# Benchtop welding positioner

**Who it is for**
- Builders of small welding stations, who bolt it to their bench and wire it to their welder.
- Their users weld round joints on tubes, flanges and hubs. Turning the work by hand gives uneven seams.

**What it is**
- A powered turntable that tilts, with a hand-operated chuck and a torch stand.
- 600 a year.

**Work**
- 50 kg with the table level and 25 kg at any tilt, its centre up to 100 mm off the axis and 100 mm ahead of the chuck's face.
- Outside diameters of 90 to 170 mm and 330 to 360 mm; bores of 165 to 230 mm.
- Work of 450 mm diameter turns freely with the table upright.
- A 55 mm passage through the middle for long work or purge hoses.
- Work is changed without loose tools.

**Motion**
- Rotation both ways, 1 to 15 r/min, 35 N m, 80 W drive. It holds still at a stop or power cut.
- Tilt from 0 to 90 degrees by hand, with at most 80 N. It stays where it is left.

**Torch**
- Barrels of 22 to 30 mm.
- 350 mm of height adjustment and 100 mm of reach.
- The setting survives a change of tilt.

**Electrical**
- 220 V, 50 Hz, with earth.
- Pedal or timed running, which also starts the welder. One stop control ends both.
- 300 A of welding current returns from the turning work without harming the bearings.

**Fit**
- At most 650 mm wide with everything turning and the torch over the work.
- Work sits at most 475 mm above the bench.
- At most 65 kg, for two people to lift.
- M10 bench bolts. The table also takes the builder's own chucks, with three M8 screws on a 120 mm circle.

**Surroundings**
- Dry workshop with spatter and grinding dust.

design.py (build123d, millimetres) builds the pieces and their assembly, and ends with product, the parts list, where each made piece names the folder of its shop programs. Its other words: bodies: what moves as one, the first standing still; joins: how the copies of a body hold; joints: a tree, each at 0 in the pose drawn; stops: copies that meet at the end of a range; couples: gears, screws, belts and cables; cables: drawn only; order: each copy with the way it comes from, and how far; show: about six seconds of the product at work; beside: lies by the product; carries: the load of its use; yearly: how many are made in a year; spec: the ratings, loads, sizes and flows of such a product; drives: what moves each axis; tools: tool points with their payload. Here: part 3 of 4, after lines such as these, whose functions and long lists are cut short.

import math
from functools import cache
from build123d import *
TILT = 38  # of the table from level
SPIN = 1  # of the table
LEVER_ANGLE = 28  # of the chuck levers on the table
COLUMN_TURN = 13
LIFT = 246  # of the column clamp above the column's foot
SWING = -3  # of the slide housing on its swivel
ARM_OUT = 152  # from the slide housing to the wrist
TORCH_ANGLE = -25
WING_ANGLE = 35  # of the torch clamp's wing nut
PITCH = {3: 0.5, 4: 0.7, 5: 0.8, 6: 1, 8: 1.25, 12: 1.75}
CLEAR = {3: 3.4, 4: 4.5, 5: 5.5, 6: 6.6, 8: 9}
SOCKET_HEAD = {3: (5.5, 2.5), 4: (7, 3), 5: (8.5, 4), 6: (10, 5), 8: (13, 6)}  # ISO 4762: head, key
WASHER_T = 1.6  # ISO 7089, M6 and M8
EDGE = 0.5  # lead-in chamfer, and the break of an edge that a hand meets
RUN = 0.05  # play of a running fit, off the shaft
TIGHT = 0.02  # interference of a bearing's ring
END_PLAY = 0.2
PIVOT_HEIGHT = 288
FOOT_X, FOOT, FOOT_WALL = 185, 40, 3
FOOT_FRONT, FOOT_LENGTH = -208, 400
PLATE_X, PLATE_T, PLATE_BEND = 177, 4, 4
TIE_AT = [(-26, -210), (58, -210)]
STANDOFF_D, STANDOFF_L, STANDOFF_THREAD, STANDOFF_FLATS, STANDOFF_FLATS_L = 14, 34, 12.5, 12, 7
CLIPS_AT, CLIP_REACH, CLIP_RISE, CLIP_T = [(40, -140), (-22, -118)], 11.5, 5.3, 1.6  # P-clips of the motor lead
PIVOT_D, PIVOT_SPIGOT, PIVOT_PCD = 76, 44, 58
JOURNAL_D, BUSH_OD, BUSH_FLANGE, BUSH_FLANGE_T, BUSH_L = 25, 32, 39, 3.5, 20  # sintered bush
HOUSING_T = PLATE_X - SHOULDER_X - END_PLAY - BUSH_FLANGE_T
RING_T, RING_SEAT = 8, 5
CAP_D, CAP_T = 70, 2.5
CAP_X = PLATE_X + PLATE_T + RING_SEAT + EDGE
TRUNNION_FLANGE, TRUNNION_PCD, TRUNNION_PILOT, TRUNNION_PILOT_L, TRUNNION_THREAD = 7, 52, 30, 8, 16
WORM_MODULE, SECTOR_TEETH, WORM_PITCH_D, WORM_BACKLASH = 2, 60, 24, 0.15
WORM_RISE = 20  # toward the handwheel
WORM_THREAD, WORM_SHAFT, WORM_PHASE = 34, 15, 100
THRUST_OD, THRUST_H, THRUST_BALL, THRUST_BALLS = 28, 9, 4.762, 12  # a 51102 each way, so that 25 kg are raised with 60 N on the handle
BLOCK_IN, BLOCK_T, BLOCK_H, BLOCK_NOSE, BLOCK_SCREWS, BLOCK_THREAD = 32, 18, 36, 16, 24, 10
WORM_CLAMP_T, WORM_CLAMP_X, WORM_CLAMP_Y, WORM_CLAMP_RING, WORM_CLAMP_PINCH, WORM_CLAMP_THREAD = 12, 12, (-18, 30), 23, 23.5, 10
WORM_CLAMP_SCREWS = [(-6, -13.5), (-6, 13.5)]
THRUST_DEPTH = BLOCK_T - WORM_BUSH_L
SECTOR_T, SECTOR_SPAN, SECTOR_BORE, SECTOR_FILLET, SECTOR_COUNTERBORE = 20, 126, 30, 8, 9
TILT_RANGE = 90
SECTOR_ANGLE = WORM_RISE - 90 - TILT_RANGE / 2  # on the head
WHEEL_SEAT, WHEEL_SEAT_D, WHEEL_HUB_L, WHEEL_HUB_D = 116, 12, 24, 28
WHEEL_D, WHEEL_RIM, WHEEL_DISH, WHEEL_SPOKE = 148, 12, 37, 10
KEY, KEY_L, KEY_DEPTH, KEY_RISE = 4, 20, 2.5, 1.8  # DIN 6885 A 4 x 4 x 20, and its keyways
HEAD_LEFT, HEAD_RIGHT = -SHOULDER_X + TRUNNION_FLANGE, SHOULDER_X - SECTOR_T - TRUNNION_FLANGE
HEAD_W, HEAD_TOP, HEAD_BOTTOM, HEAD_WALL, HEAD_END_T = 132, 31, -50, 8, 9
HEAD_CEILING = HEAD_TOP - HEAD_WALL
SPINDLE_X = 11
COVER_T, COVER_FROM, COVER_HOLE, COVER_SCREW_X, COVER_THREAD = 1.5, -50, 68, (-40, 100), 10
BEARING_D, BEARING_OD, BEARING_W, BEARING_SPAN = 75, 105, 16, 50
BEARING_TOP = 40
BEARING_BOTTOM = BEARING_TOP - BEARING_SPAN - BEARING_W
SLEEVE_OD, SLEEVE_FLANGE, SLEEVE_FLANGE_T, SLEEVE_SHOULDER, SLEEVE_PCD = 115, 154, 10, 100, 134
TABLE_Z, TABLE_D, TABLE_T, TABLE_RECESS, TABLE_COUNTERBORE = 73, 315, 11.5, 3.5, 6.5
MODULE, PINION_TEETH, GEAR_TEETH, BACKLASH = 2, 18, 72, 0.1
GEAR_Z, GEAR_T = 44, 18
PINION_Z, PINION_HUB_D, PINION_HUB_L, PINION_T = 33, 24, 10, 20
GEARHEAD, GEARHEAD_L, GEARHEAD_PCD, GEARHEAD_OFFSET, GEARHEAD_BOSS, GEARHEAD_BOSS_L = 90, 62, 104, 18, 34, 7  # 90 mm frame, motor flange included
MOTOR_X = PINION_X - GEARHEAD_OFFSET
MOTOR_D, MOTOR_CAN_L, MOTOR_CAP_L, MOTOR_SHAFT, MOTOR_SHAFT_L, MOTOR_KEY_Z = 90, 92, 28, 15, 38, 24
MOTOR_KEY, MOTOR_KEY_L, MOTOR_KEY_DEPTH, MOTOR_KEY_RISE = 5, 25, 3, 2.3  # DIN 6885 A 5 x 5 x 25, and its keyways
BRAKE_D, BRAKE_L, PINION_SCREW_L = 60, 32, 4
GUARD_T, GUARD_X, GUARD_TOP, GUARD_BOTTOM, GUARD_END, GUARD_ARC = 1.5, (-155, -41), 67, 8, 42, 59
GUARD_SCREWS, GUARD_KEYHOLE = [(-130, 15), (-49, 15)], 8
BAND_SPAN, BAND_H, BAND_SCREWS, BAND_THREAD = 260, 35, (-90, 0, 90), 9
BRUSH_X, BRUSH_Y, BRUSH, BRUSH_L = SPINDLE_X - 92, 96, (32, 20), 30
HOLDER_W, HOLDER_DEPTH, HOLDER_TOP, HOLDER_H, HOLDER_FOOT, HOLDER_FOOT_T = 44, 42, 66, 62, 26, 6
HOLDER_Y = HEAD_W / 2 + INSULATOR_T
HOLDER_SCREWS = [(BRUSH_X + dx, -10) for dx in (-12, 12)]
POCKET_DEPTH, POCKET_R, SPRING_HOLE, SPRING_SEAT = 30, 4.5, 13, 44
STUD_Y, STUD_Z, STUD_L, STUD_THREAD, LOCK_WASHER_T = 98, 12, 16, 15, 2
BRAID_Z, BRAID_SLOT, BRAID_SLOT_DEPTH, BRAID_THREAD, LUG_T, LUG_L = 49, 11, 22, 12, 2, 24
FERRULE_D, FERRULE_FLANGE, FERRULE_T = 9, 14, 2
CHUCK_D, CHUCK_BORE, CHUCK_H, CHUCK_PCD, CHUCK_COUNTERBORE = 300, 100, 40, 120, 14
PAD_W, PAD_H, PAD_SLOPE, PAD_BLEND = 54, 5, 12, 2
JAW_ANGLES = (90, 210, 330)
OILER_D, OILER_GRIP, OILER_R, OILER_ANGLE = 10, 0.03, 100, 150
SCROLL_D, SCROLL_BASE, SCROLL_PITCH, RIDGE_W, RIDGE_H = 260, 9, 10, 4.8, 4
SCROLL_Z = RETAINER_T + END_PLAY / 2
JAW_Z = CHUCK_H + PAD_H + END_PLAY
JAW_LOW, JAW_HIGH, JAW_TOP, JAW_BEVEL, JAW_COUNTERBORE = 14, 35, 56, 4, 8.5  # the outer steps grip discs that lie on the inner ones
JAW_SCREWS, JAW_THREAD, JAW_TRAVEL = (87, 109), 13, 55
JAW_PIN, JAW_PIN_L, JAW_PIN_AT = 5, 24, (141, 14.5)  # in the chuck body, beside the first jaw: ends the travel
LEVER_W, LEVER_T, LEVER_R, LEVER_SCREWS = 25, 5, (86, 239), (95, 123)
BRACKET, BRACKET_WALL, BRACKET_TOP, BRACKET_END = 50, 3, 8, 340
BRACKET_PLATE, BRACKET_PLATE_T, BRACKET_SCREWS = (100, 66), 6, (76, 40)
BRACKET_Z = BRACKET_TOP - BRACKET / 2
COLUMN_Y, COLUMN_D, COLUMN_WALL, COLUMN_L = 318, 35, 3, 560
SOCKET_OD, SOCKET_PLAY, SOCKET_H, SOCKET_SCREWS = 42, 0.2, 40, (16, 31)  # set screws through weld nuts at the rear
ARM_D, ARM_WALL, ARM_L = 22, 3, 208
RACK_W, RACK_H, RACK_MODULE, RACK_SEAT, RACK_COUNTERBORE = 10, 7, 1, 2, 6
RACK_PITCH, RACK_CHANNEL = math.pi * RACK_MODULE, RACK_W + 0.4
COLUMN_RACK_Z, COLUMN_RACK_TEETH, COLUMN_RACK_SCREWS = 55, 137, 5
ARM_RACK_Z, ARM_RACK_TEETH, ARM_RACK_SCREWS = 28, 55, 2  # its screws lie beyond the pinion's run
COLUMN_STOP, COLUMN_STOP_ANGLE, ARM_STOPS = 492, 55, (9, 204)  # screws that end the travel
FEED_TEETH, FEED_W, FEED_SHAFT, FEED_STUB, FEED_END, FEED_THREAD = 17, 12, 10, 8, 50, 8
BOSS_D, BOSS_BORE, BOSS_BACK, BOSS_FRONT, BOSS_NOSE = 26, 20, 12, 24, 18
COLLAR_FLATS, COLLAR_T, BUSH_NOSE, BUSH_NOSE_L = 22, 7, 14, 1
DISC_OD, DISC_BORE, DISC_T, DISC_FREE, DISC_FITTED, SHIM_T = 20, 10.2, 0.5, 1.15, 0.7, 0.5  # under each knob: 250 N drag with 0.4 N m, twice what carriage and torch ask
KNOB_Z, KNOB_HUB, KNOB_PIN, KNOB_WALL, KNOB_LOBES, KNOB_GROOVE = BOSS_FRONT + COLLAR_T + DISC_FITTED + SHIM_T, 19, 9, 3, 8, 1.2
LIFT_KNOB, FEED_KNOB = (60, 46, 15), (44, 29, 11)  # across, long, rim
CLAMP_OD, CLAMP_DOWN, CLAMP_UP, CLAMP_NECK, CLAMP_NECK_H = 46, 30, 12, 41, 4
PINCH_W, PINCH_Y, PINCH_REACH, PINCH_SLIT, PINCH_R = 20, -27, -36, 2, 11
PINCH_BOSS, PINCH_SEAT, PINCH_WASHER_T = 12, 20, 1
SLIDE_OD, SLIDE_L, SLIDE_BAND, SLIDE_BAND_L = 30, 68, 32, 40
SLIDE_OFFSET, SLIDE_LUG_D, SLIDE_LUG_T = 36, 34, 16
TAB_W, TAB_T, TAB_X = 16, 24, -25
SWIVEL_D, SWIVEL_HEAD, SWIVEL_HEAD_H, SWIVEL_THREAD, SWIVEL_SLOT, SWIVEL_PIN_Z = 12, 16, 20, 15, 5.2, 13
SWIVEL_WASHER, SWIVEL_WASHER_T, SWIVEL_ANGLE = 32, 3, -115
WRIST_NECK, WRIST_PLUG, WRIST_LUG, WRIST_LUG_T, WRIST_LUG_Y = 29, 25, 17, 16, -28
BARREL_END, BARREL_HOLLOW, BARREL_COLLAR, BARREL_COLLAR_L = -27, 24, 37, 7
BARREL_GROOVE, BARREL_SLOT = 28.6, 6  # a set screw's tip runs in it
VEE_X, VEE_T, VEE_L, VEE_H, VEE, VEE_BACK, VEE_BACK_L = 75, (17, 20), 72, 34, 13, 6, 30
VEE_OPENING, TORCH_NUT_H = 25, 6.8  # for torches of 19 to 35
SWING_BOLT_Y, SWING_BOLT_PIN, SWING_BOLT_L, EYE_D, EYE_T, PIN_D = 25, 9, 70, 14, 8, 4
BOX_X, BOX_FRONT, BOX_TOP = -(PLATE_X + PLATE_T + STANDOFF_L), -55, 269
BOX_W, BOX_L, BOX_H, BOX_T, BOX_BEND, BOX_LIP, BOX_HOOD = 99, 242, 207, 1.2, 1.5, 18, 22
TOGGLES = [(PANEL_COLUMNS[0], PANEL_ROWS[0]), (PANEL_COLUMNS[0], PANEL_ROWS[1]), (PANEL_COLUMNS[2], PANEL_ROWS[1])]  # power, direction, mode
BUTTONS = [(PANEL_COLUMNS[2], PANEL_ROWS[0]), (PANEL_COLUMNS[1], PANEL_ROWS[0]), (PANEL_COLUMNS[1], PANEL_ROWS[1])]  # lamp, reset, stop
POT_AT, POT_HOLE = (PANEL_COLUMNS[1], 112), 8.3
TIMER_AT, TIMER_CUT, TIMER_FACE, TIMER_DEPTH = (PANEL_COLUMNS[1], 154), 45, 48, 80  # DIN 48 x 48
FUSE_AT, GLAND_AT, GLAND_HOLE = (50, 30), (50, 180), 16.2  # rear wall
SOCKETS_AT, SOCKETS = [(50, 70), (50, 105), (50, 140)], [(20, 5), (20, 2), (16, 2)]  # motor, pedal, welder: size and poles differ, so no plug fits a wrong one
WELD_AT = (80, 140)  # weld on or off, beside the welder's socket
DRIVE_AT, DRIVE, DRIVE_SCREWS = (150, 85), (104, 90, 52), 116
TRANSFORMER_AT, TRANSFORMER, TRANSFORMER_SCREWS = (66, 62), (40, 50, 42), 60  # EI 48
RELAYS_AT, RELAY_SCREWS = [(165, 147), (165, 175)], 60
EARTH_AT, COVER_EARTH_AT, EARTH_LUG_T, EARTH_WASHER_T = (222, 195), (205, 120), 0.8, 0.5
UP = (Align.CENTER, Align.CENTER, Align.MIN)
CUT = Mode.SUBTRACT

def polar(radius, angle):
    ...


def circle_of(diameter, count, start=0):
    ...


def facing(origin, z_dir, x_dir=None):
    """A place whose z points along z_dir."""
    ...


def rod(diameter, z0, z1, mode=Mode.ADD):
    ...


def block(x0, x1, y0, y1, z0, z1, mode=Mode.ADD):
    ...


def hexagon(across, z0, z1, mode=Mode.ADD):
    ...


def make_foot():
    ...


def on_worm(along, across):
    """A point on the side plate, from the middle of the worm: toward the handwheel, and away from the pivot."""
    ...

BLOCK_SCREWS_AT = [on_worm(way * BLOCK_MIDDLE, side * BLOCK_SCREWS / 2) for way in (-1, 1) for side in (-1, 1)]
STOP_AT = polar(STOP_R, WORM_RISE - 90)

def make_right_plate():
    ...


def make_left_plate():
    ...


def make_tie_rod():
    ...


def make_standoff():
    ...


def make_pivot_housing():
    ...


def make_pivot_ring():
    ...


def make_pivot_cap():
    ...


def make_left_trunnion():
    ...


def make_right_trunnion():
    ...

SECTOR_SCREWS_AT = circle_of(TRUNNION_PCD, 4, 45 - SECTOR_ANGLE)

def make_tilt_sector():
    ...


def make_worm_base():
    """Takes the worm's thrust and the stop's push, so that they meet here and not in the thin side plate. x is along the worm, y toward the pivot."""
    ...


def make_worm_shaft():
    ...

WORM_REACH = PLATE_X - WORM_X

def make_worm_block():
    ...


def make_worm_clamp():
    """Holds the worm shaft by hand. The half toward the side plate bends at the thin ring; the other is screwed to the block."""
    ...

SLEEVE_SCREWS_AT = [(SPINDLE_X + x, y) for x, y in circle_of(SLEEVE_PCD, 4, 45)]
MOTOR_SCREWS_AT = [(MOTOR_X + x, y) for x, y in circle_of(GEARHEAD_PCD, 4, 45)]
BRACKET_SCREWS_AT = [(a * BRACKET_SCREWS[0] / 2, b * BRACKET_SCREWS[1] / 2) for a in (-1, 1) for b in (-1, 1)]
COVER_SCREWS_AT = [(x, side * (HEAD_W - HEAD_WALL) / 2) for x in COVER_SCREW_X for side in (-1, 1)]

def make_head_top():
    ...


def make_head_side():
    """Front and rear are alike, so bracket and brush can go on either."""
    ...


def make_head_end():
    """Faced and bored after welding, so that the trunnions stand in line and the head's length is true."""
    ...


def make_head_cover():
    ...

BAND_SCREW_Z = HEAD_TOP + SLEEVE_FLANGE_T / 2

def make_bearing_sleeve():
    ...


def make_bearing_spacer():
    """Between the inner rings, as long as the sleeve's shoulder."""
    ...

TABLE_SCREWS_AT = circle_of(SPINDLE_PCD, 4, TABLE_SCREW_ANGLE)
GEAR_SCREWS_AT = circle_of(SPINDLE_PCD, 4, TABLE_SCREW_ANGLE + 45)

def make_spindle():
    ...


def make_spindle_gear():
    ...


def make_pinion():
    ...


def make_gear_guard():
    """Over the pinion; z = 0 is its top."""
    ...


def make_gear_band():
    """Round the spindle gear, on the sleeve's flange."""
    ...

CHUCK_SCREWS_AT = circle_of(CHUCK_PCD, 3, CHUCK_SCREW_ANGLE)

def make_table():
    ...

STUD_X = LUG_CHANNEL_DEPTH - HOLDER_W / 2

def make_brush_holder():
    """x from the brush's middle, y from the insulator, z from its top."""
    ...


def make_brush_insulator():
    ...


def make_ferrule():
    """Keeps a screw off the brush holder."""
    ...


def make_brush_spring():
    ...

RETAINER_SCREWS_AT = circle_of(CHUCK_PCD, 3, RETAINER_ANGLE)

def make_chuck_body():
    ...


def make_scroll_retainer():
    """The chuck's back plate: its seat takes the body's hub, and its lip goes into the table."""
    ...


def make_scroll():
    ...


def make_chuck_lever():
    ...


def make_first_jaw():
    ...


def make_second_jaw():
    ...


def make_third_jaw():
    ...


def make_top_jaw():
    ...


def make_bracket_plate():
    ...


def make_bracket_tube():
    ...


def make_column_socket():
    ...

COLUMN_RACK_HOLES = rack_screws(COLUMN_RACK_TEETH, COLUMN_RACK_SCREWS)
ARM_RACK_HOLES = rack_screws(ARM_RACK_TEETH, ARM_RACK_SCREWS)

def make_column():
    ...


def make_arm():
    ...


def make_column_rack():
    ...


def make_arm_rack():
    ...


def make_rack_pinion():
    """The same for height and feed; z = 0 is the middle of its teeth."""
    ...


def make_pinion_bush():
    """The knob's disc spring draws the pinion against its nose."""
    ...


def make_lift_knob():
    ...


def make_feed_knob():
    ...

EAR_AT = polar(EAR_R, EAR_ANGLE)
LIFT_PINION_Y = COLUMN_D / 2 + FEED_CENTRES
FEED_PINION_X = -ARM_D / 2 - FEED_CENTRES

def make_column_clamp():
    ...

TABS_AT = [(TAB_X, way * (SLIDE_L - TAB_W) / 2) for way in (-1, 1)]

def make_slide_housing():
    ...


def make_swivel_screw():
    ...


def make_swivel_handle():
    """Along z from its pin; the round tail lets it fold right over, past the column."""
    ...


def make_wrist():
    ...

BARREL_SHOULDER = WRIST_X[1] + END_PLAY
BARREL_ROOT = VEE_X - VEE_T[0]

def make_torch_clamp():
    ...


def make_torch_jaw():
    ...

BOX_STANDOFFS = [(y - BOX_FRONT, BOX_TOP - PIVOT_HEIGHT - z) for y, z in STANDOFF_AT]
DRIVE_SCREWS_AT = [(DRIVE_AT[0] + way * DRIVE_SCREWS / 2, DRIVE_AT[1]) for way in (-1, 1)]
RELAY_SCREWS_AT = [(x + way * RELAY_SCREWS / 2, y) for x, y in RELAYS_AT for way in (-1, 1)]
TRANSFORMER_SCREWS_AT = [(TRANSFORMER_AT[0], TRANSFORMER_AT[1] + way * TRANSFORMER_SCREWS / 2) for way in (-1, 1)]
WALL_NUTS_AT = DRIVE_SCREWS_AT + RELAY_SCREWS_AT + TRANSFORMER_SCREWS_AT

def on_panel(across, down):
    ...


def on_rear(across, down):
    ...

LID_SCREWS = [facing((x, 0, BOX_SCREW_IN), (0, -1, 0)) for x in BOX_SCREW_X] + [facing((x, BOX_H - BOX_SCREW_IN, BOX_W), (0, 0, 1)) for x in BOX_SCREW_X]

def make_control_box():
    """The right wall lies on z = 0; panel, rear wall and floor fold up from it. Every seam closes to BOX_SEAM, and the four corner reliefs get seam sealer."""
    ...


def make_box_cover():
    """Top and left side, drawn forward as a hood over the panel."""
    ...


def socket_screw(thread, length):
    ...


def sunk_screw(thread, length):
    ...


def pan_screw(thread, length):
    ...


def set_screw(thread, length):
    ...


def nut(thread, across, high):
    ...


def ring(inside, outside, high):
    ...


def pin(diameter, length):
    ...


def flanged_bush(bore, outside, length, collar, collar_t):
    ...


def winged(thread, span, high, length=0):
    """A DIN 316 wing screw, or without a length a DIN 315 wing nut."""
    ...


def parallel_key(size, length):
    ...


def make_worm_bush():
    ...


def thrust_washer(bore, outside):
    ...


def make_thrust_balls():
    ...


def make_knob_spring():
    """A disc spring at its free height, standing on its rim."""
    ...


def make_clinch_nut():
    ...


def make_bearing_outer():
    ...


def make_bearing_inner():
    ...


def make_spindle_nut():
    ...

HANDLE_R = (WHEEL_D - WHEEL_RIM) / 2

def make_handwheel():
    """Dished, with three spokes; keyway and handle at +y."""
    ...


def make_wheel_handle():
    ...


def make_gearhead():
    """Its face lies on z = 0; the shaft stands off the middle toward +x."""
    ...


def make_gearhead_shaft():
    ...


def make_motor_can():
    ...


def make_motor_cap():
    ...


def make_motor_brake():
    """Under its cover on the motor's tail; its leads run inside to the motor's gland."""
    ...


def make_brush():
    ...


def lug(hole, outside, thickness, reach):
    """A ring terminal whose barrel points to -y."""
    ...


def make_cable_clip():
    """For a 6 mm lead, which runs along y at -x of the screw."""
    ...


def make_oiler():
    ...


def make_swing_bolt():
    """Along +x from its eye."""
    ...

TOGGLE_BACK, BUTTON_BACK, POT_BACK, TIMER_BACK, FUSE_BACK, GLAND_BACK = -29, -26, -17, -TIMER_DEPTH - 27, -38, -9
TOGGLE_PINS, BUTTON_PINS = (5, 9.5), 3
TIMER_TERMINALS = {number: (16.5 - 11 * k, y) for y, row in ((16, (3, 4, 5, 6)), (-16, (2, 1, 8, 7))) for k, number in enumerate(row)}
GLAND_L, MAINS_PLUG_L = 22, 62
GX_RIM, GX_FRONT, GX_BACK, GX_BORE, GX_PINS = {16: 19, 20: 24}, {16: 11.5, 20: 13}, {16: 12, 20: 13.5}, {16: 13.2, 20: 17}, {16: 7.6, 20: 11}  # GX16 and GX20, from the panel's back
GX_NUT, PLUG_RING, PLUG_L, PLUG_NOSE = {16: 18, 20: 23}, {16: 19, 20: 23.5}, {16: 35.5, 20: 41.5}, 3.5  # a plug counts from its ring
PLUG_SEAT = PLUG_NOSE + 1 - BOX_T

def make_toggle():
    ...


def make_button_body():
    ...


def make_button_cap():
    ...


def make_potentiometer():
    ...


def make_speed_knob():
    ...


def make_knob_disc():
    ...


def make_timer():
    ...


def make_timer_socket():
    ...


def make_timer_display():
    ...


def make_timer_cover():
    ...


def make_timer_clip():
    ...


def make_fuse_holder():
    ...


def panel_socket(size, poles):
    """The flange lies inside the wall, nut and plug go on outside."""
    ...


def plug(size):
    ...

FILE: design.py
def make_gland():
    with BuildPart() as gland:
        hexagon(20, 0, 13)
        rod(18, 13, GLAND_L)
        fillet(gland.edges().sort_by(Axis.Z)[-1], 4)
        rod(16, GLAND_BACK, 0)
        rod(7.4, GLAND_BACK, GLAND_L, CUT)
    return gland.part


def make_mains_plug():
    with BuildPart() as plug:
        rod(37, 0, 21)
        with Locations((0, 0, 21)):
            Cone(18.5, 8, 17, align=UP)
        rod(11, 21, MAINS_PLUG_L)
        with GridLocations(19, 1, 2, 1):
            rod(4.8, -19, 0)
    return plug.part


DRIVE_BAY, DRIVE_BOARD_Z, DRIVE_POLE_PITCH, DRIVE_POLE_Y, DRIVE_POLE_TOP = 26, 6, 6.5, -36, 22
DRIVE_POLES = ("0 V", "speed", "10 V", "forward", "reverse", "common", "at speed 1", "at speed 2", "brake +", "brake -", "armature +", "armature -", "N", "L")


def make_drive_case():
    """A steel tray with ears, and a lid over all but the terminals."""
    x, y, z = DRIVE[0] / 2, DRIVE[1] / 2, DRIVE[2]
    with BuildPart() as case:
        block(-x, x, -y, y, 0, z)
        block(-x + 1, x - 1, -y, y - 1, 1, z - 1, CUT)
        block(-x + 1, x - 1, -y, -y + DRIVE_BAY, 1, z, CUT)
        block(-x - 12, x + 12, -15, 15, 0, 1)
        with GridLocations(DRIVE_SCREWS, 1, 2, 1):
            rod(CLEAR[4], 0, 1, CUT)
        with GridLocations(2 * x - 14, 2 * y - 14, 2, 2):
            rod(6, 1, DRIVE_BOARD_Z)
    return case.part


def make_drive_board():
    with BuildPart() as board:
        block(-DRIVE[0] / 2 + 3, DRIVE[0] / 2 - 3, -DRIVE[1] / 2 + 2, DRIVE[1] / 2 - 3, DRIVE_BOARD_Z, DRIVE_BOARD_Z + 1.6)
        block(-46, 46, DRIVE_POLE_Y - 6, DRIVE_POLE_Y + 6, DRIVE_BOARD_Z, DRIVE_POLE_TOP)  # terminals
        with Locations((0, DRIVE_POLE_Y)):
            with GridLocations(DRIVE_POLE_PITCH, 1, len(DRIVE_POLES), 1):
                rod(4.5, DRIVE_POLE_TOP - 2, DRIVE_POLE_TOP, CUT)
        with Locations((-28, 18), (-28, -6)):
            rod(22, DRIVE_BOARD_Z, 38)  # capacitors
        block(-8, 20, -14, 10, DRIVE_BOARD_Z, 30)  # transformer
        block(-12, 24, 20, 34, DRIVE_BOARD_Z, 24)  # braking resistor
        block(28, 44, -12, 36, DRIVE_BOARD_Z, 40)  # rectifier and H bridge on their sink
    return board.part


TRANSFORMER_TAGS = (16, 8, 40)


def make_transformer():
    """In its clamp frame; the mains tags are at -x."""
    x, y, z = TRANSFORMER[0] / 2, TRANSFORMER[1] / 2, TRANSFORMER[2]
    with BuildPart() as transformer:
        block(-x, x, -16, 16, 8, z - 8)  # bobbin
        fillet(transformer.edges().filter_by(Axis.Y), 3)
        block(-11, 11, -y, y, 0, z)
        block(-8, 8, -y - 11, y + 11, 0, 1)
        with GridLocations(1, TRANSFORMER_SCREWS, 1, 2):
            rod(CLEAR[4], 0, 1, CUT)
        with GridLocations(2 * TRANSFORMER_TAGS[0], 2 * TRANSFORMER_TAGS[1], 2, 2):
            block(-0.4, 0.4, -2.4, 2.4, z - 8, TRANSFORMER_TAGS[2])
    return transformer.part


RELAY_TOP, RELAY_POLES = 24, (21, 7.5)


def make_relay_socket():
    with BuildPart() as socket:
        block(-36, 36, -11.5, 11.5, 0, 3)
        block(-25, 25, -11.5, 11.5, 0, RELAY_TOP)
        with GridLocations(RELAY_SCREWS, 1, 2, 1):
            rod(CLEAR[4], 0, 3, CUT)
    return socket.part


def make_relay():
    with BuildPart() as relay:
        block(-14, 14, -10.5, 10.5, RELAY_TOP, RELAY_TOP + 35)
        fillet(relay.edges().filter_by(Axis.Z), 1.5)
    return relay.part


PEDAL_GLAND, PEDAL_HINGE = (0, 62, 10), facing((0, 39, 21), (1, 0, 0))


def make_pedal_base():
    with BuildPart() as base:
        block(-32, 32, -50, 50, 0, 3)
        fillet(base.edges().filter_by(Axis.Z), 6)
        block(-28, 28, -40, 46, 0, 17)
        block(-24, 24, 34, 44, 0, 26)
        with Locations(PEDAL_HINGE):
            rod(4, -32, 32)
        with Locations(facing((0, 0, PEDAL_GLAND[2]), (0, 1, 0))):
            rod(12, 40, PEDAL_GLAND[1])
    return base.part


def make_pedal_plate():
    with BuildPart() as plate:
        block(-32, 32, -46, 46, 15, 29)
        fillet(plate.edges().filter_by(Axis.Z), 5)
        block(-29.5, 29.5, -43.5, 50, 15, 26, CUT)
        with Locations(PEDAL_HINGE):
            rod(4, -32, 32, CUT)
        with Locations(*[(0, y) for y in range(-36, 13, 8)]):
            block(-25, 25, -1.2, 1.2, 29, 30)
    return plate.part


# ---- Where everything stands
FLIP = Rot(180, 0, 0)
PIVOT = Pos(0, 0, PIVOT_HEIGHT)
HEAD = PIVOT * Rot(TILT, 0, 0)
SIDES = [facing((0, 0, 0), (way, 0, 0), (0, way, 0)) for way in (-1, 1)]  # left and right: z outward, y up
LEFT, RIGHT = PLATES = [PIVOT * side * Pos(0, 0, PLATE_X) for side in SIDES]
CLIPS = [PIVOT * facing((-PLATE_X, y, z), (1, 0, 0), toward) for (y, z), toward in zip(CLIPS_AT, ((0, 0, 1), (0, 1, 0)))]
HEAD_ENDS = [HEAD * side * Pos(0, 0, abs(x)) for side, x in zip(SIDES, (HEAD_LEFT, HEAD_RIGHT))]
SECTOR = HEAD_ENDS[1] * Pos(0, 0, TRUNNION_FLANGE) * Rot(0, 0, SECTOR_ANGLE)
WORM_AXIS = RIGHT * Pos(*on_worm(0, 0), -WORM_REACH) * facing((0, 0, 0), (*polar(1, WORM_RISE), 0), (0, 0, 1))
WORM = WORM_AXIS * Rot(0, 0, SECTOR_TEETH * (TILT_RANGE / 2 - TILT) - 90 - WORM_PHASE)  # in mesh
BLOCKS = [WORM_AXIS * turn * Pos(0, 0, BLOCK_IN) for turn in (FLIP, Location())]
THRUSTS = [place * Pos(0, 0, THRUST_DEPTH) * FLIP for place in BLOCKS]
WORM_CLAMP = BLOCKS[1] * Pos(0, 0, BLOCK_T)
WHEEL = WORM * Pos(0, 0, WHEEL_SEAT) * Rot(0, 0, 90)
SPINDLE = HEAD * Pos(SPINDLE_X, 0, 0)
ROTOR = SPINDLE * Rot(0, 0, SPIN)
MOTOR = HEAD * Pos(MOTOR_X, 0, HEAD_CEILING)
MOTOR_CAP = MOTOR * Pos(0, 0, -GEARHEAD_L - MOTOR_CAN_L)
OUTPUT = MOTOR * Pos(GEARHEAD_OFFSET, 0, 0) * Rot(0, 0, 180 / PINION_TEETH - SPIN * GEAR_TEETH / PINION_TEETH)  # in mesh
PINION = OUTPUT * Pos(0, 0, PINION_Z - HEAD_CEILING)
BEARINGS_Z = (BEARING_BOTTOM, BEARING_TOP - BEARING_W)
HOLDER = HEAD * Pos(BRUSH_X, HOLDER_Y, HOLDER_TOP)
TERMINAL = HEAD * facing((BRUSH_X + STUD_X, STUD_Y, STUD_Z), (-1, 0, 0), (0, 1, 0))
BRAID_END = HEAD * facing((BRUSH_X + HOLDER_W / 2, BRUSH_Y, STUD_Z), (1, 0, 0), (0, 1, 0))
FERRULES = [HEAD * facing((x, HOLDER_Y + HOLDER_FOOT_T, z), (0, 1, 0)) for x, z in HOLDER_SCREWS]
CHUCK = ROTOR * Pos(0, 0, TABLE_Z + TABLE_T)
SCROLL = CHUCK * Pos(0, 0, SCROLL_Z) * Rot(0, 0, LEVER_ANGLE)
LEVERS = [SCROLL * Rot(0, 0, angle) * Pos(0, 0, -LEVER_T) for angle in (0, 180)]
JAWS = [CHUCK * Rot(0, 0, angle) for angle in JAW_ANGLES]
BRACKET_FOOT = SPINDLE * facing((0, HEAD_W / 2, BRACKET_Z), (0, 1, 0), (1, 0, 0))
COLUMN_FOOT = SPINDLE * Pos(0, COLUMN_Y, BRACKET_TOP)
COLUMN = COLUMN_FOOT * Rot(0, 0, COLUMN_TURN)
CARRIAGE = COLUMN * Pos(0, 0, LIFT)
SWIVEL = CARRIAGE * Pos(*EAR_AT)
SWIVEL_SCREW = SWIVEL * Pos(0, 0, CLAMP_UP + SWIVEL_WASHER_T) * Rot(0, 0, SWIVEL_ANGLE)
PINCH = CARRIAGE * facing((PINCH_SEAT, PINCH_Y, 0), (1, 0, 0), (0, 0, 1))
SLIDE = SWIVEL * Rot(0, 0, SWING) * Pos(-SLIDE_OFFSET, 0, -SLIDE_LUG_T / 2)
WRIST = SLIDE * Pos(0, -ARM_OUT, 0)
ARM = WRIST * facing((0, WRIST_NECK, 0), (0, 1, 0), (0, 0, -1))
TORCH = WRIST * Rot(TORCH_ANGLE, 0, 0)
VEES = [TORCH * Pos(VEE_X, 0, 0) * Rot(0, 0, angle) for angle in (0, 180)]
TORCH_NUTS = [half * facing((-thickness, -SWING_BOLT_Y, 0), (-1, 0, 0), (0, 0, 1)) for half, thickness in zip(VEES, VEE_T)]
BOX = facing((BOX_X, BOX_FRONT, BOX_TOP), (-1, 0, 0), (0, 1, 0))
PEDAL = Pos(60, 330, 0) * Rot(0, 0, 90)
LINK_PLUG = facing((34, 223, 9.5), (-0.8, -0.6, 0), (0.6, -0.8, 0))
MAINS_PLUG = facing((-120, 330, 18.5), (-1, 0, 0), (0, 1, 0))


def meshed(run):
    """The angle that puts a pinion's tooth into a gap of its rack, run from the rack's start."""
    return (0.5 - run / RACK_PITCH) % 1 * 360 / FEED_TEETH


LIFT_SHAFT = CARRIAGE * facing((0, LIFT_PINION_Y, 0), (1, 0, 0), (0, -1, 0)) * Rot(0, 0, -meshed(LIFT - COLUMN_RACK_Z))
FEED_SHAFT_AT = SLIDE * facing((FEED_PINION_X, 0, 0), (0, 0, -1), (1, 0, 0)) * Rot(0, 0, -meshed(ARM_OUT - WRIST_NECK - ARM_RACK_Z))
KNOB_SHAFTS = [LIFT_SHAFT, FEED_SHAFT_AT]
RACKS = [COLUMN * Pos(0, (COLUMN_D - RUN) / 2, COLUMN_RACK_Z), ARM * Pos(0, (ARM_D - RUN) / 2, ARM_RACK_Z)]
TOGGLE_PLACES = [BOX * on_panel(*p) for p in TOGGLES] + [BOX * on_rear(*WELD_AT)]
BUTTON_PLACES = [BOX * on_panel(*p) for p in BUTTONS]
SOCKET_PLACES = [BOX * on_rear(*p) for p in SOCKETS_AT]
POT, TIMER, FUSE, GLAND = BOX * on_panel(*POT_AT), BOX * on_panel(*TIMER_AT), BOX * on_rear(*FUSE_AT), BOX * on_rear(*GLAND_AT)
DRIVE_PLACE, TRANSFORMER_PLACE = BOX * Pos(*DRIVE_AT, BOX_T), BOX * Pos(*TRANSFORMER_AT, BOX_T)
RELAY_PLACES = [BOX * Pos(*p, BOX_T) for p in RELAYS_AT]
EARTHS = [BOX * Pos(*EARTH_AT, BOX_T), BOX * Pos(*COVER_EARTH_AT, BOX_W) * FLIP]
BEHIND = Pos(0, 0, -BOX_T) * FLIP

if __name__ == "__main__":
    foot, tie_rod, standoff, housing, pivot_ring, cap = make_foot(), make_tie_rod(), make_standoff(), make_pivot_housing(), make_pivot_ring(), make_pivot_cap()
    worm_block, head_side, head_end, ferrule, lever, top_jaw = make_worm_block(), make_head_side(), make_head_end(), make_ferrule(), make_chuck_lever(), make_top_jaw()
    rack_pinion, pinion_bush, knob_spring, bearing_outer, bearing_inner = make_rack_pinion(), make_pinion_bush(), make_knob_spring(), make_bearing_outer(), make_bearing_inner()
    toggle, button, button_cap, clinch_nut = make_toggle(), make_button_body(), make_button_cap(), make_clinch_nut()
    relay_socket, relay, swing_bolt, cable_clip = make_relay_socket(), make_relay(), make_swing_bolt(), make_cable_clip()
    worm_bush, thrust_balls, housing_washer, shaft_washer = make_worm_bush(), make_thrust_balls(), thrust_washer(WORM_SHAFT + 1, THRUST_OD), thrust_washer(WORM_SHAFT, THRUST_OD - END_PLAY)
    assembly = Compound(children=[
        *[Pos(way * FOOT_X, FOOT_FRONT + FOOT_LENGTH / 2, 0) * foot for way in (-1, 1)],  # Foot
        LEFT * make_left_plate(),  # Left plate-1
        RIGHT * make_right_plate(),  # Right plate-1
        *[PIVOT * SIDES[1] * Pos(*p) * tie_rod for p in TIE_AT],  # Tie rod
        *[plate * Pos(way * y, z, PLATE_T) * socket_screw(8, 20) for plate, way in zip(PLATES, (-1, 1)) for y, z in TIE_AT],  # Tie screw
        *[plate * housing for plate in PLATES],  # Pivot housing
        *[plate * Pos(0, 0, -HOUSING_T) * FLIP * flanged_bush(JOURNAL_D, BUSH_OD, BUSH_L, BUSH_FLANGE, BUSH_FLANGE_T) for plate in PLATES],  # Pivot bush
        *[plate * Pos(0, 0, PLATE_T) * pivot_ring for plate in PLATES],  # Pivot ring
        *[plate * Pos(*p, PLATE_T + RING_SEAT) * sunk_screw(5, 20) for plate in PLATES for p in circle_of(PIVOT_PCD, 4, 45)],  # Ring screw
        WORM_AXIS * facing((WORM_REACH, 0, 0), (-1, 0, 0), (0, 0, -1)) * make_worm_base(),  # Worm base-1
        RIGHT * Pos(*STOP_AT, PLATE_T) * socket_screw(8, 12),  # Base screw-1
        *[place * worm_block for place in BLOCKS],  # Worm block
        *[place * Pos(0, 0, THRUST_DEPTH) * worm_bush for place in BLOCKS],  # Worm bush
        *[place * housing_washer for place in THRUSTS],  # Thrust race
        *[place * Pos(0, 0, THRUST_H / 2) * thrust_balls for place in THRUSTS],  # Thrust balls
        *[place * Pos(0, 0, THRUST_H) * FLIP * shaft_washer for place in THRUSTS],  # Thrust washer

        *[RIGHT * Pos(*p, PLATE_T) * socket_screw(6, 20) for p in BLOCK_SCREWS_AT],  # Block screw
        WORM_CLAMP * make_worm_clamp(),  # Worm clamp-1
        *[WORM_CLAMP * Pos(*p, WORM_CLAMP_T) * socket_screw(4, 20) for p in WORM_CLAMP_SCREWS],  # Worm clamp screw
        WORM_CLAMP * facing((-WORM_CLAMP_X, WORM_CLAMP_PINCH, WORM_CLAMP_T / 2), (-1, 0, 0), (0, 0, 1)) * winged(6, 33, 17, 30),  # Worm wing screw-1
        WORM * make_worm_shaft(),  # Worm shaft-1
        WHEEL * facing((0, WHEEL_SEAT_D / 2 - KEY_DEPTH, WHEEL_HUB_L / 2), (0, 1, 0), (0, 0, 1)) * parallel_key(KEY, KEY_L),  # Key-1
        WHEEL * make_handwheel(),  # Handwheel-1
        WHEEL * Pos(0, HANDLE_R - 1, WHEEL_DISH + WHEEL_RIM / 2 + 1) * make_wheel_handle(),  # Wheel handle-1
        WHEEL * Pos(0, 0, WHEEL_HUB_L) * ring(5.3, 20, 1.5),  # Wheel washer-1
        WHEEL * Pos(0, 0, WHEEL_HUB_L + 1.5) * socket_screw(5, 12),  # Wheel screw-1
        HEAD * Pos(0, 0, HEAD_CEILING) * make_head_top(),  # Head top-1
        *[HEAD * facing((0, y, 0), (0, -1, 0), (1, 0, 0)) * head_side for y in (HEAD_WALL - HEAD_W / 2, HEAD_W / 2)],  # Head side
        *[end * head_end for end in HEAD_ENDS],  # Head end
        HEAD * Pos(0, 0, HEAD_BOTTOM) * make_head_cover(),  # Head cover-1
        *[HEAD * Pos(*p, HEAD_BOTTOM - COVER_T) * FLIP * pan_screw(4, 10) for p in COVER_SCREWS_AT],  # Cover screw
        HEAD_ENDS[0] * make_left_trunnion(),  # Left trunnion-1
        HEAD_ENDS[1] * make_right_trunnion(),  # Right trunnion-1
        *[HEAD_ENDS[0] * Pos(*p, TRUNNION_FLANGE) * sunk_screw(8, 16) for p in circle_of(TRUNNION_PCD, 4, 45)],  # Trunnion screw
        SECTOR * make_tilt_sector(),  # Tilt sector-1
        *[SECTOR * Pos(*p, SECTOR_T - SECTOR_COUNTERBORE) * socket_screw(8, 30) for p in SECTOR_SCREWS_AT],  # Sector screw
        *[HEAD * side * Pos(0, 0, CAP_X) * cap for side in SIDES],  # Pivot cap
        *[HEAD * side * Pos(0, 0, CAP_X + CAP_T) * socket_screw(8, 16) for side in SIDES],  # Cap screw
        SPINDLE * make_bearing_sleeve(),  # Bearing sleeve-1
        *[HEAD * Pos(*p, HEAD_CEILING) * FLIP * socket_screw(6, 16) for p in SLEEVE_SCREWS_AT],  # Sleeve screw
        *[SPINDLE * Pos(0, 0, z) * bearing_outer for z in BEARINGS_Z],  # Bearing outer ring
        *[SPINDLE * Pos(0, 0, z) * bearing_inner for z in BEARINGS_Z],  # Bearing inner ring
        SPINDLE * Pos(0, 0, BEARING_BOTTOM + BEARING_W) * make_bearing_spacer(),  # Bearing spacer-1
        ROTOR * make_spindle(),  # Spindle-1
        ROTOR * Pos(0, 0, BEARING_BOTTOM) * FLIP * make_spindle_nut(),  # Spindle nut-1
        ROTOR * Pos(0, 0, GEAR_Z) * make_spindle_gear(),  # Spindle gear-1
        *[ROTOR * Pos(*p, TABLE_Z) * sunk_screw(6, 25) for p in GEAR_SCREWS_AT],  # Gear screw
        MOTOR * make_gearhead(),  # Gearhead-1
        MOTOR * Pos(0, 0, -GEARHEAD_L) * make_motor_can(),  # Motor-1
        MOTOR_CAP * make_motor_cap(),  # Motor cap-1
        MOTOR_CAP * Pos(0, 0, -MOTOR_CAP_L) * make_motor_brake(),  # Motor brake-1
        OUTPUT * make_gearhead_shaft(),  # Gearhead shaft-1
        *[HEAD * Pos(*p, HEAD_CEILING - GEARHEAD_L) * FLIP * socket_screw(6, 70) for p in MOTOR_SCREWS_AT],  # Motor screw
        OUTPUT * facing((MOTOR_SHAFT / 2 - MOTOR_KEY_DEPTH, 0, MOTOR_KEY_Z), (1, 0, 0), (0, 0, 1)) * parallel_key(MOTOR_KEY, MOTOR_KEY_L),  # Pinion key-1
        PINION * make_pinion(),  # Pinion-1
        PINION * facing(((TIGHT - MOTOR_SHAFT) / 2 - PINION_SCREW_L, 0, PINION_HUB_L / 2), (-1, 0, 0)) * set_screw(4, PINION_SCREW_L),  # Pinion set screw-1
        HEAD * Pos(0, 0, GUARD_TOP) * make_gear_guard(),  # Gear guard-1
        *[HEAD * facing((x, way * (HEAD_W / 2 + GUARD_T), z), (0, way, 0)) * pan_screw(4, 8) for way in (-1, 1) for x, z in GUARD_SCREWS],  # Guard screw
        SPINDLE * Pos(0, 0, HEAD_TOP + EDGE) * Rot(0, 0, -BAND_SPAN / 2) * make_gear_band(),  # Gear band-1
        *[SPINDLE * facing((*polar(SLEEVE_FLANGE / 2 + GUARD_T, a), BAND_SCREW_Z), polar(1, a)) * pan_screw(4, 8) for a in BAND_SCREWS],  # Band screw
        HEAD * facing((BRUSH_X, HEAD_W / 2, HOLDER_SCREWS[0][1]), (0, 1, 0), (1, 0, 0)) * make_brush_insulator(),  # Brush insulator-1
        HOLDER * make_brush_holder(),  # Brush holder-1
        *[place * ferrule for place in FERRULES],  # Ferrule
        *[place * Pos(0, 0, FERRULE_T) * ring(6.4, 12, WASHER_T) for place in FERRULES],  # Holder washer
        *[place * Pos(0, 0, FERRULE_T + WASHER_T) * socket_screw(6, 20) for place in FERRULES],  # Holder screw
        HEAD * Pos(BRUSH_X, BRUSH_Y, HOLDER_TOP - SPRING_SEAT) * make_brush_spring(),  # Brush spring-1
        HEAD * Pos(BRUSH_X, BRUSH_Y, TABLE_Z) * make_brush(),  # Brush-1
        BRAID_END * lug(6.4, 14, LUG_T, LUG_L),  # Braid lug-1
        BRAID_END * Pos(0, 0, LUG_T) * socket_screw(6, 12),  # Braid screw-1
        TERMINAL * ring(8.4, 16, WASHER_T),  # Return washer-1
        TERMINAL * Pos(0, 0, WASHER_T) * ring(8.1, 14.8, LOCK_WASHER_T),  # Return lock washer-1
        TERMINAL * Pos(0, 0, WASHER_T + LOCK_WASHER_T) * winged(8, 39, 20, STUD_L),  # Return wing screw-1
        ROTOR * Pos(0, 0, TABLE_Z) * make_table(),  # Table-1
        *[CHUCK * Pos(*p, -TABLE_COUNTERBORE) * socket_screw(6, 14) for p in TABLE_SCREWS_AT],  # Table screw
        CHUCK * make_chuck_body(),  # Chuck body-1
        CHUCK * Pos(*polar(OILER_R, OILER_ANGLE), CHUCK_H) * make_oiler(),  # Oiler-1
        JAWS[0] * Pos(*JAW_PIN_AT, CHUCK_H + PAD_H - 2 * EDGE - JAW_PIN_L) * pin(JAW_PIN + TIGHT, JAW_PIN_L),  # Jaw stop-1
        CHUCK * make_scroll_retainer(),  # Scroll retainer-1
        *[CHUCK * Pos(*p) * FLIP * sunk_screw(6, 16) for p in RETAINER_SCREWS_AT],  # Retainer screw
        *[CHUCK * Pos(*p, CHUCK_H - CHUCK_COUNTERBORE) * socket_screw(8, 35) for p in CHUCK_SCREWS_AT],  # Chuck screw
        SCROLL * make_scroll(),  # Scroll-1
        *[place * lever for place in LEVERS],  # Chuck lever
        *[place * Pos(x, 0, 0) * FLIP * sunk_screw(5, 10) for place in LEVERS for x in LEVER_SCREWS],  # Lever screw
        JAWS[0] * make_first_jaw(),  # First jaw-1
        JAWS[1] * make_second_jaw(),  # Second jaw-1
        JAWS[2] * make_third_jaw(),  # Third jaw-1
        *[place * Pos(0, 0, JAW_Z) * top_jaw for place in JAWS],  # Top jaw
        *[place * Pos(x, 0, JAW_Z + JAW_LOW - JAW_COUNTERBORE) * socket_screw(8, 16) for place in JAWS for x in JAW_SCREWS],  # Jaw screw
        BRACKET_FOOT * make_bracket_plate(),  # Bracket plate-1
        BRACKET_FOOT * Pos(0, 0, BRACKET_PLATE_T) * make_bracket_tube(),  # Bracket tube-1
        *[BRACKET_FOOT * Pos(*p, BRACKET_PLATE_T) * ring(8.4, 16, WASHER_T) for p in BRACKET_SCREWS_AT],  # Bracket washer
        *[BRACKET_FOOT * Pos(*p, BRACKET_PLATE_T + WASHER_T) * socket_screw(8, 16) for p in BRACKET_SCREWS_AT],  # Bracket screw
        COLUMN_FOOT * make_column_socket(),  # Column socket-1
        *[COLUMN_FOOT * facing((0, SOCKET_OD / 2, z), (0, 1, 0), (0, 0, 1)) * nut(6, 11, 5) for z in SOCKET_SCREWS],  # Weld nut
        *[COLUMN_FOOT * facing((0, (COLUMN_D - RUN) / 2 + 10, z), (0, 1, 0)) * set_screw(6, 10) for z in SOCKET_SCREWS],  # Column set screw
        COLUMN * make_column(),  # Column-1
        RACKS[0] * make_column_rack(),  # Column rack-1
        RACKS[1] * make_arm_rack(),  # Arm rack-1
        *[place * facing((0, RACK_SEAT, z), (0, 1, 0)) * pan_screw(3, 5) for place, holes in zip(RACKS, (COLUMN_RACK_HOLES, ARM_RACK_HOLES)) for z in holes],  # Rack screw
        COLUMN * Rot(0, 0, COLUMN_STOP_ANGLE) * facing(((COLUMN_D - RUN) / 2, 0, COLUMN_STOP), (1, 0, 0)) * socket_screw(3, 5),  # Travel stop-1
        ARM * facing(((ARM_D - RUN) / 2, 0, ARM_STOPS[1]), (1, 0, 0)) * socket_screw(3, 5),  # Travel stop-2
        CARRIAGE * make_column_clamp(),  # Column clamp-1
        PINCH * ring(6.2, 10, PINCH_WASHER_T),  # Clamp washer-1
        PINCH * Pos(0, 0, PINCH_WASHER_T) * winged(6, 33, 17, 30),  # Clamp wing screw-1
        *[shaft * rack_pinion for shaft in KNOB_SHAFTS],  # Rack pinion
        *[shaft * pinion_bush for shaft in KNOB_SHAFTS],  # Pinion bush
        *[shaft * Pos(0, 0, BOSS_FRONT + COLLAR_T) * knob_spring for shaft in KNOB_SHAFTS],  # Knob spring
        *[shaft * Pos(0, 0, KNOB_Z - SHIM_T) * ring(FEED_SHAFT, 16, SHIM_T) for shaft in KNOB_SHAFTS],  # Knob shim
        LIFT_SHAFT * Pos(0, 0, KNOB_Z + LIFT_KNOB[1] - LIFT_KNOB[2]) * make_lift_knob(),  # Lift knob-1
        FEED_SHAFT_AT * Pos(0, 0, KNOB_Z + FEED_KNOB[1] - FEED_KNOB[2]) * make_feed_knob(),  # Feed knob-1
        *[shaft * facing((-9, 0, KNOB_Z + KNOB_PIN), (1, 0, 0)) * ring(1.8, 3, 18) for shaft in KNOB_SHAFTS],  # Knob pin
        FEED_SHAFT_AT * Pos(0, 0, -BOSS_BACK - END_PLAY) * FLIP * ring(4.3, 12, 1),  # Pinion washer-1
        FEED_SHAFT_AT * Pos(0, 0, -BOSS_BACK - END_PLAY - 1) * FLIP * pan_screw(4, 8),  # Pinion screw-1
        SLIDE * make_slide_housing(),  # Slide housing-1
        *[SLIDE * Pos(*p, TAB_T / 2) * Rot(0, 0, angle) * winged(4, 20, 10.5, 25) for p, angle in zip(TABS_AT, (85, 170))],  # Slide wing screw
        SWIVEL * Pos(0, 0, CLAMP_UP) * ring(13, SWIVEL_WASHER, SWIVEL_WASHER_T),  # Swivel washer-1
        SWIVEL_SCREW * make_swivel_screw(),  # Swivel screw-1
        SWIVEL_SCREW * facing((0, 0, SWIVEL_PIN_Z), (1, 0, 0), (0, 0, -1)) * make_swivel_handle(),  # Swivel handle-1
        SWIVEL_SCREW * facing((0, -8, SWIVEL_PIN_Z), (0, 1, 0)) * ring(2.4, PIN_D, 16),  # Handle pin-1
        ARM * make_arm(),  # Arm-1
        WRIST * make_wrist(),  # Wrist-1
        ARM * facing(((ARM_D - RUN) / 2, 0, ARM_STOPS[0]), (1, 0, 0)) * socket_screw(5, 10),  # Arm screw-1
        WRIST * Pos(0, WRIST_LUG_Y, -WRIST_LUG_T / 2) * FLIP * socket_screw(5, 16),  # Wrist screw-1
        WRIST * FLIP * Pos(0, 0, BARREL_GROOVE / 2 + END_PLAY + 6) * set_screw(5, 6),  # Barrel set screw-1
        TORCH * make_torch_clamp(),  # Torch clamp-1
        VEES[1] * make_torch_jaw(),  # Torch jaw-1
        *[half * Pos(-SWING_BOLT_PIN, SWING_BOLT_Y, 0) * swing_bolt for half in VEES],  # Swing bolt
        *[half * Pos(-SWING_BOLT_PIN, SWING_BOLT_Y, -15) * ring(2.4, PIN_D, 30) for half in VEES],  # Eye pin
        TORCH_NUTS[0] * nut(8, 13, TORCH_NUT_H),  # Torch nut-1
        TORCH_NUTS[1] * ring(8.4, 16, WASHER_T),  # Torch washer-1
        TORCH_NUTS[1] * Pos(0, 0, WASHER_T) * Rot(0, 0, WING_ANGLE) * winged(8, 40, 20),  # Torch wing nut-1
        *[BOX * Pos(*p, -STANDOFF_L) * standoff for p in BOX_STANDOFFS],  # Standoff
        *[BOX * Pos(*p, -STANDOFF_L - PLATE_T) * FLIP * socket_screw(6, 12) for p in BOX_STANDOFFS],  # Standoff screw
        *[BOX * Pos(*p, BOX_T) * socket_screw(6, 12) for p in BOX_STANDOFFS],  # Standoff screw
        *[place * cable_clip for place in CLIPS],  # Cable clip
        *[place * Pos(0, 0, CLIP_T) * socket_screw(5, 12) for place in CLIPS],  # Clip screw
        *[place * Pos(0, 0, -PLATE_T) * FLIP * nut(5, 8, 4.7) for place in CLIPS],  # Clip nut
        BOX * make_control_box(),  # Control box-1
        BOX * make_box_cover(),  # Box cover-1
        *[BOX * place * BEHIND * clinch_nut for place in LID_SCREWS],  # Clinch nut
        *[BOX * Pos(*p) * FLIP * clinch_nut for p in WALL_NUTS_AT],  # Clinch nut
        *[BOX * place * Pos(0, 0, BOX_T) * pan_screw(4, 6) for place in LID_SCREWS],  # Lid screw
        *[place * toggle for place in TOGGLE_PLACES],  # Toggle switch
        *[place * nut(12, 15, 2.5) for place in TOGGLE_PLACES],  # Panel nut
        *[place * BEHIND * nut(12, 15, 2.5) for place in BUTTON_PLACES + [FUSE]],  # Panel nut
        BUTTON_PLACES[0] * button,  # Pilot lamp-1
        BUTTON_PLACES[0] * button_cap,  # Lamp lens-1
        BUTTON_PLACES[1] * button,  # Reset button-1
        BUTTON_PLACES[1] * button_cap,  # Reset cap-1
        BUTTON_PLACES[2] * button,  # Stop button-1
        BUTTON_PLACES[2] * button_cap,  # Stop cap-1
        POT * make_potentiometer(),  # Potentiometer-1
        POT * nut(8, 11, 2),  # Potentiometer nut-1
        POT * make_speed_knob(),  # Speed knob-1
        POT * make_knob_disc(),  # Knob disc-1
        TIMER * make_timer(),  # Timer-1
        TIMER * make_timer_display(),  # Timer display-1
        TIMER * make_timer_cover(),  # Timer cover-1
        TIMER * make_timer_clip(),  # Timer clip-1
        TIMER * make_timer_socket(),  # Timer socket-1
        TRANSFORMER_PLACE * make_transformer(),  # Transformer-1
        DRIVE_PLACE * make_drive_case(),  # Drive case-1
        DRIVE_PLACE * make_drive_board(),  # Drive board-1
        *[BOX * Pos(*p, BOX_T + 1) * pan_screw(4, 6) for p in DRIVE_SCREWS_AT + TRANSFORMER_SCREWS_AT],  # Module screw
        *[BOX * Pos(*p, BOX_T + 3) * pan_screw(4, 8) for p in RELAY_SCREWS_AT],  # Relay screw
        *[place * relay_socket for place in RELAY_PLACES],  # Relay socket
        *[place * relay for place in RELAY_PLACES],  # Relay
        FUSE * make_fuse_holder(),  # Fuse holder-1
        SOCKET_PLACES[0] * panel_socket(*SOCKETS[0]),  # Motor socket-1
        SOCKET_PLACES[1] * panel_socket(*SOCKETS[1]),  # Pedal socket-1
        SOCKET_PLACES[2] * panel_socket(*SOCKETS[2]),  # Link socket-1
        *[place * nut(20, GX_NUT[20], 2) for place in SOCKET_PLACES[:2]],  # Socket nut
        SOCKET_PLACES[2] * nut(16, GX_NUT[16], 2),  # Link nut-1
        SOCKET_PLACES[0] * Pos(0, 0, PLUG_SEAT) * plug(20),  # Motor plug-1
        SOCKET_PLACES[1] * Pos(0, 0, PLUG_SEAT) * plug(20),  # Pedal plug-1
        LINK_PLUG * plug(16),  # Link plug-1
        GLAND * make_gland(),  # Cable gland-1
        GLAND * BEHIND * nut(16, 20, 5),  # Gland nut-1
        *[place * BEHIND * pan_screw(4, 8) for place in EARTHS],  # Earth screw
        *[place * ring(4.3, 8, EARTH_WASHER_T) for place in EARTHS],  # Earth washer
        *[place * Pos(0, 0, EARTH_WASHER_T) * lug(4.3, 8, EARTH_LUG_T, 16) for place in EARTHS],  # Earth lug
        *[place * Pos(0, 0, EARTH_WASHER_T + EARTH_LUG_T) * nut(4, 7, 3.2) for place in EARTHS],  # Earth nut
        MAINS_PLUG * make_mains_plug(),  # Mains plug-1
        PEDAL * make_pedal_base(),  # Pedal base-1
        PEDAL * make_pedal_plate(),  # Pedal plate-1
    ])


# ---- Product
def point(place, *at):
    return [round(v, 3) for v in (place * Pos(*at or (0, 0, 0))).position]


def way(place, x=0, y=0, z=0):
    return [round(v, 6) for v in (place * Pos(x, y, z)).position - place.position]


def copies(piece, last, first=1):
    return [f"{piece}-{k}" for k in range(first, last + 1)]


def one(*pieces):
    return [f"{piece}-1" for piece in pieces]


def made(name, material, finish, **more):
    return {name: {"folder": name.lower().replace(" ", "_"), "material": material, "finish": finish, **more}}


def bought(names, what, finish=None, material=None, grams=None, **more):
    given = {key: value for key, value in (("finish", finish), ("material", material), ("grams", grams)) if value}
    return {name: {"bought": what, **given, **more} for name in names.split(", ")}


def thread(male, diameter, pitch, start, end):
    start, end = (list(v) if isinstance(v, tuple) else [0, 0, v] for v in (start, end))
    return [{"male": male, "d": diameter, "pitch": pitch, "from": start, "to": end}]


def gx_thread(male, size):
    front = GX_FRONT[size] - BOX_T
    return thread(male, size, 1, -BOX_T, front) if male else thread(male, size, 1, 0, front - PLUG_SEAT)


def put(what, place, x=0, y=0, z=0, travel=60):
    return {"put": what if isinstance(what, list) else [what], "from": way(place, x, y, z), "travel": travel}


def group(name, first, *steps):
    return {"group": name, "steps": [{"put": first if isinstance(first, list) else [first]}, *steps]}


def hinge(name, on, moves, place, **more):
    return {"name": name, "type": "hinge", "on": on, "moves": moves, "at": point(place), "axis": way(place, z=1), **more}


def slide(name, on, moves, place, axis, ends, **more):
    return {"name": name, "type": "slide", "on": on, "moves": moves, "at": point(place), "axis": way(place, *axis), "range": ends, **more}


def cable(diameter, colour, *stations):
    """Stations are (body, place, point, direction), the last two in the place's coordinates."""
    return {"d": diameter, "finish": colour, "through": [[body, point(place, *at), way(place, *Vector(to).normalized())] for body, place, at, to in stations]}


def wire(colour, start, end, *through, diameter=2):
    """In the box, from one terminal (place, point, the way out of it) to another, through (point, direction) pairs."""
    return cable(diameter, f"{colour} plastic", ("frame", *start), *[("frame", BOX, *p) for p in through], ("frame", *end[:2], -Vector(end[2])))


def toggle_pin(number, column, row):
    return TOGGLE_PLACES[number], (column * TOGGLE_PINS[0], row * TOGGLE_PINS[1], TOGGLE_BACK), (0, 0, -1)


def button_pin(number, side):
    return BUTTON_PLACES[number], (side * BUTTON_PINS, 0, BUTTON_BACK), (0, 0, -1)


def socket_pin(number, pole):
    size, poles = SOCKETS[number]
    return SOCKET_PLACES[number], (*circle_of(GX_PINS[size], poles, 90)[pole], -BOX_T - GX_BACK[size]), (0, 0, -1)


def timer_pin(number):
    return TIMER, (*TIMER_TERMINALS[number], TIMER_BACK), (0, 0, -1)


def transformer_pin(winding, end):
    return TRANSFORMER_PLACE, (winding * TRANSFORMER_TAGS[0], end * TRANSFORMER_TAGS[1], TRANSFORMER_TAGS[2]), (0, 0, 1)


def fuse_pin(side):
    return FUSE, (side * BUTTON_PINS, 0, FUSE_BACK), (0, 0, -1)


def mains_core(angle):
    return GLAND, (*polar(1.8, angle), GLAND_BACK), (0, 0, -1)


def pole_x(pole):
    return (DRIVE_POLES.index(pole) - (len(DRIVE_POLES) - 1) / 2) * DRIVE_POLE_PITCH


def drive_pin(pole):
    return DRIVE_PLACE, (pole_x(pole), DRIVE_POLE_Y - 6, DRIVE_POLE_TOP - 7), (0, -1, 0)


def over_drive(pole):
    """The way over the drive's lid and down to one of its terminals."""
    x = DRIVE_AT[0] + pole_x(pole)
    return ((x, 50, 60), (0, -1, 0)), ((x, 28, 36), (0, 0, -1))


def relay_pin(number, end, side):
    return RELAY_PLACES[number], (end * RELAY_POLES[0], side * RELAY_POLES[1], RELAY_TOP), (0, 0, 1)


BLUE, YELLOW, GREEN, BLACK, ZINC, ALUMINIUM = "#1e90e0 paint", "#f2cc1e paint", "#178a70 paint", "blackened steel", "zinc steel", "aluminium"
MILD, TURNED, SHEET, C45, CASE, CAST = "mild steel S235", "free-cutting steel 11SMnPb30", "steel DC01", "steel C45", "case-hardening steel 16MnCr5", "aluminium A356"
GEARMOTOR = "DC brake motor 220 V 80 W 1800 rpm, spring-applied brake 0.5 N m, with spur gearhead 30 to 1, 90 mm frame, 20 N m, 600 N overhung, keyed shaft 15"
THRUST_BEARING = "thrust ball bearing 51102, 15 x 28 x 9"
BEARING = "ball bearing 61915-2RS 75 x 105 x 16"
DC_DRIVE = "four-quadrant DC motor drive module, 220 V AC in, 220 V DC 3 A out, soft start, with inrush limiter, braking resistor, brake output and at-speed contact"
DIGITAL_TIMER = "digital timer DH48S, 24 V AC, 5 A, with clear cover"
RELAY = "plug-in relay MY2, 24 V AC coil, 5 A, on its socket"
FOOT_SWITCH = "foot switch, momentary, 10 A 250 V"
WORLD = Location()
TILT_ENDS = [-TILT, TILT_RANGE - TILT]
LIFT_ENDS = [SOCKET_H + CLAMP_DOWN - LIFT, COLUMN_STOP - SOCKET_HEAD[3][0] / 2 - CLAMP_UP - CLAMP_NECK_H - LIFT]
SLIDE_ON_ARM = ARM_OUT - WRIST_NECK
FEED_ENDS = [ARM_STOPS[0] + SOCKET_HEAD[5][0] / 2 + SLIDE_L / 2 - SLIDE_ON_ARM, ARM_STOPS[1] - SOCKET_HEAD[3][0] / 2 - SLIDE_L / 2 - SLIDE_ON_ARM]
SWING_ENDS, SWUNG_ASIDE = [-90, 36], {"swing": -70}
SCROLL_ENDS = [-360 * JAW_TRAVEL / SCROLL_PITCH, 0]
NUT_TURNS = 360 * VEE_OPENING / PITCH[8]
NUT_RUN = BARREL_ROOT - TORCH_NUT_H - BARREL_SHOULDER - BARREL_COLLAR_L - END_PLAY  # to the barrel's collar
WING_NUT_RUN = SWING_BOLT_L - SWING_BOLT_PIN - VEE_T[1] + EDGE
RACK_RATIO = 360 / (FEED_TEETH * RACK_PITCH)  # degrees a millimetre
BASE_JAWS = one("First jaw", "Second jaw", "Third jaw")
CLINCH_NUTS = len(LID_SCREWS + WALL_NUTS_AT)
TOOL_HEIGHT = JAW_Z + JAW_HIGH
LOAD_OFFSET = 100  # of 25 kg from the axis and from the chuck's face, with the table upright
EARTH_LUG, COVER_LUG = ((place, (0, -16, EARTH_WASHER_T + 2.4), (0, -1, 0)) for place in EARTHS)

product = {
    "name": "Welding positioner with lever chuck and torch stand",
    "yearly": 600,
    "pieces": {
        **made("Foot", MILD, BLUE), **made("Left plate", MILD, BLUE), **made("Right plate", MILD, BLUE),

        **made("Tie rod", MILD, BLACK), **made("Standoff", TURNED, BLACK),
        **made("Pivot housing", TURNED, BLACK), **made("Pivot ring", TURNED, BLACK), **made("Pivot cap", MILD, ZINC),
        **made("Left trunnion", C45, BLACK), **made("Right trunnion", C45, BLACK),
        **made("Tilt sector", C45, BLACK), **made("Worm base", MILD, BLACK), **made("Worm shaft", "alloy steel 42CrMo4", BLACK), **made("Worm block", MILD, BLACK), **made("Worm clamp", C45, BLACK),
        **made("Head top", MILD, BLUE), **made("Head side", MILD, BLUE), **made("Head end", MILD, BLUE), **made("Head cover", SHEET, BLUE),
        **made("Bearing sleeve", MILD, BLACK), **made("Bearing spacer", MILD, "steel"),
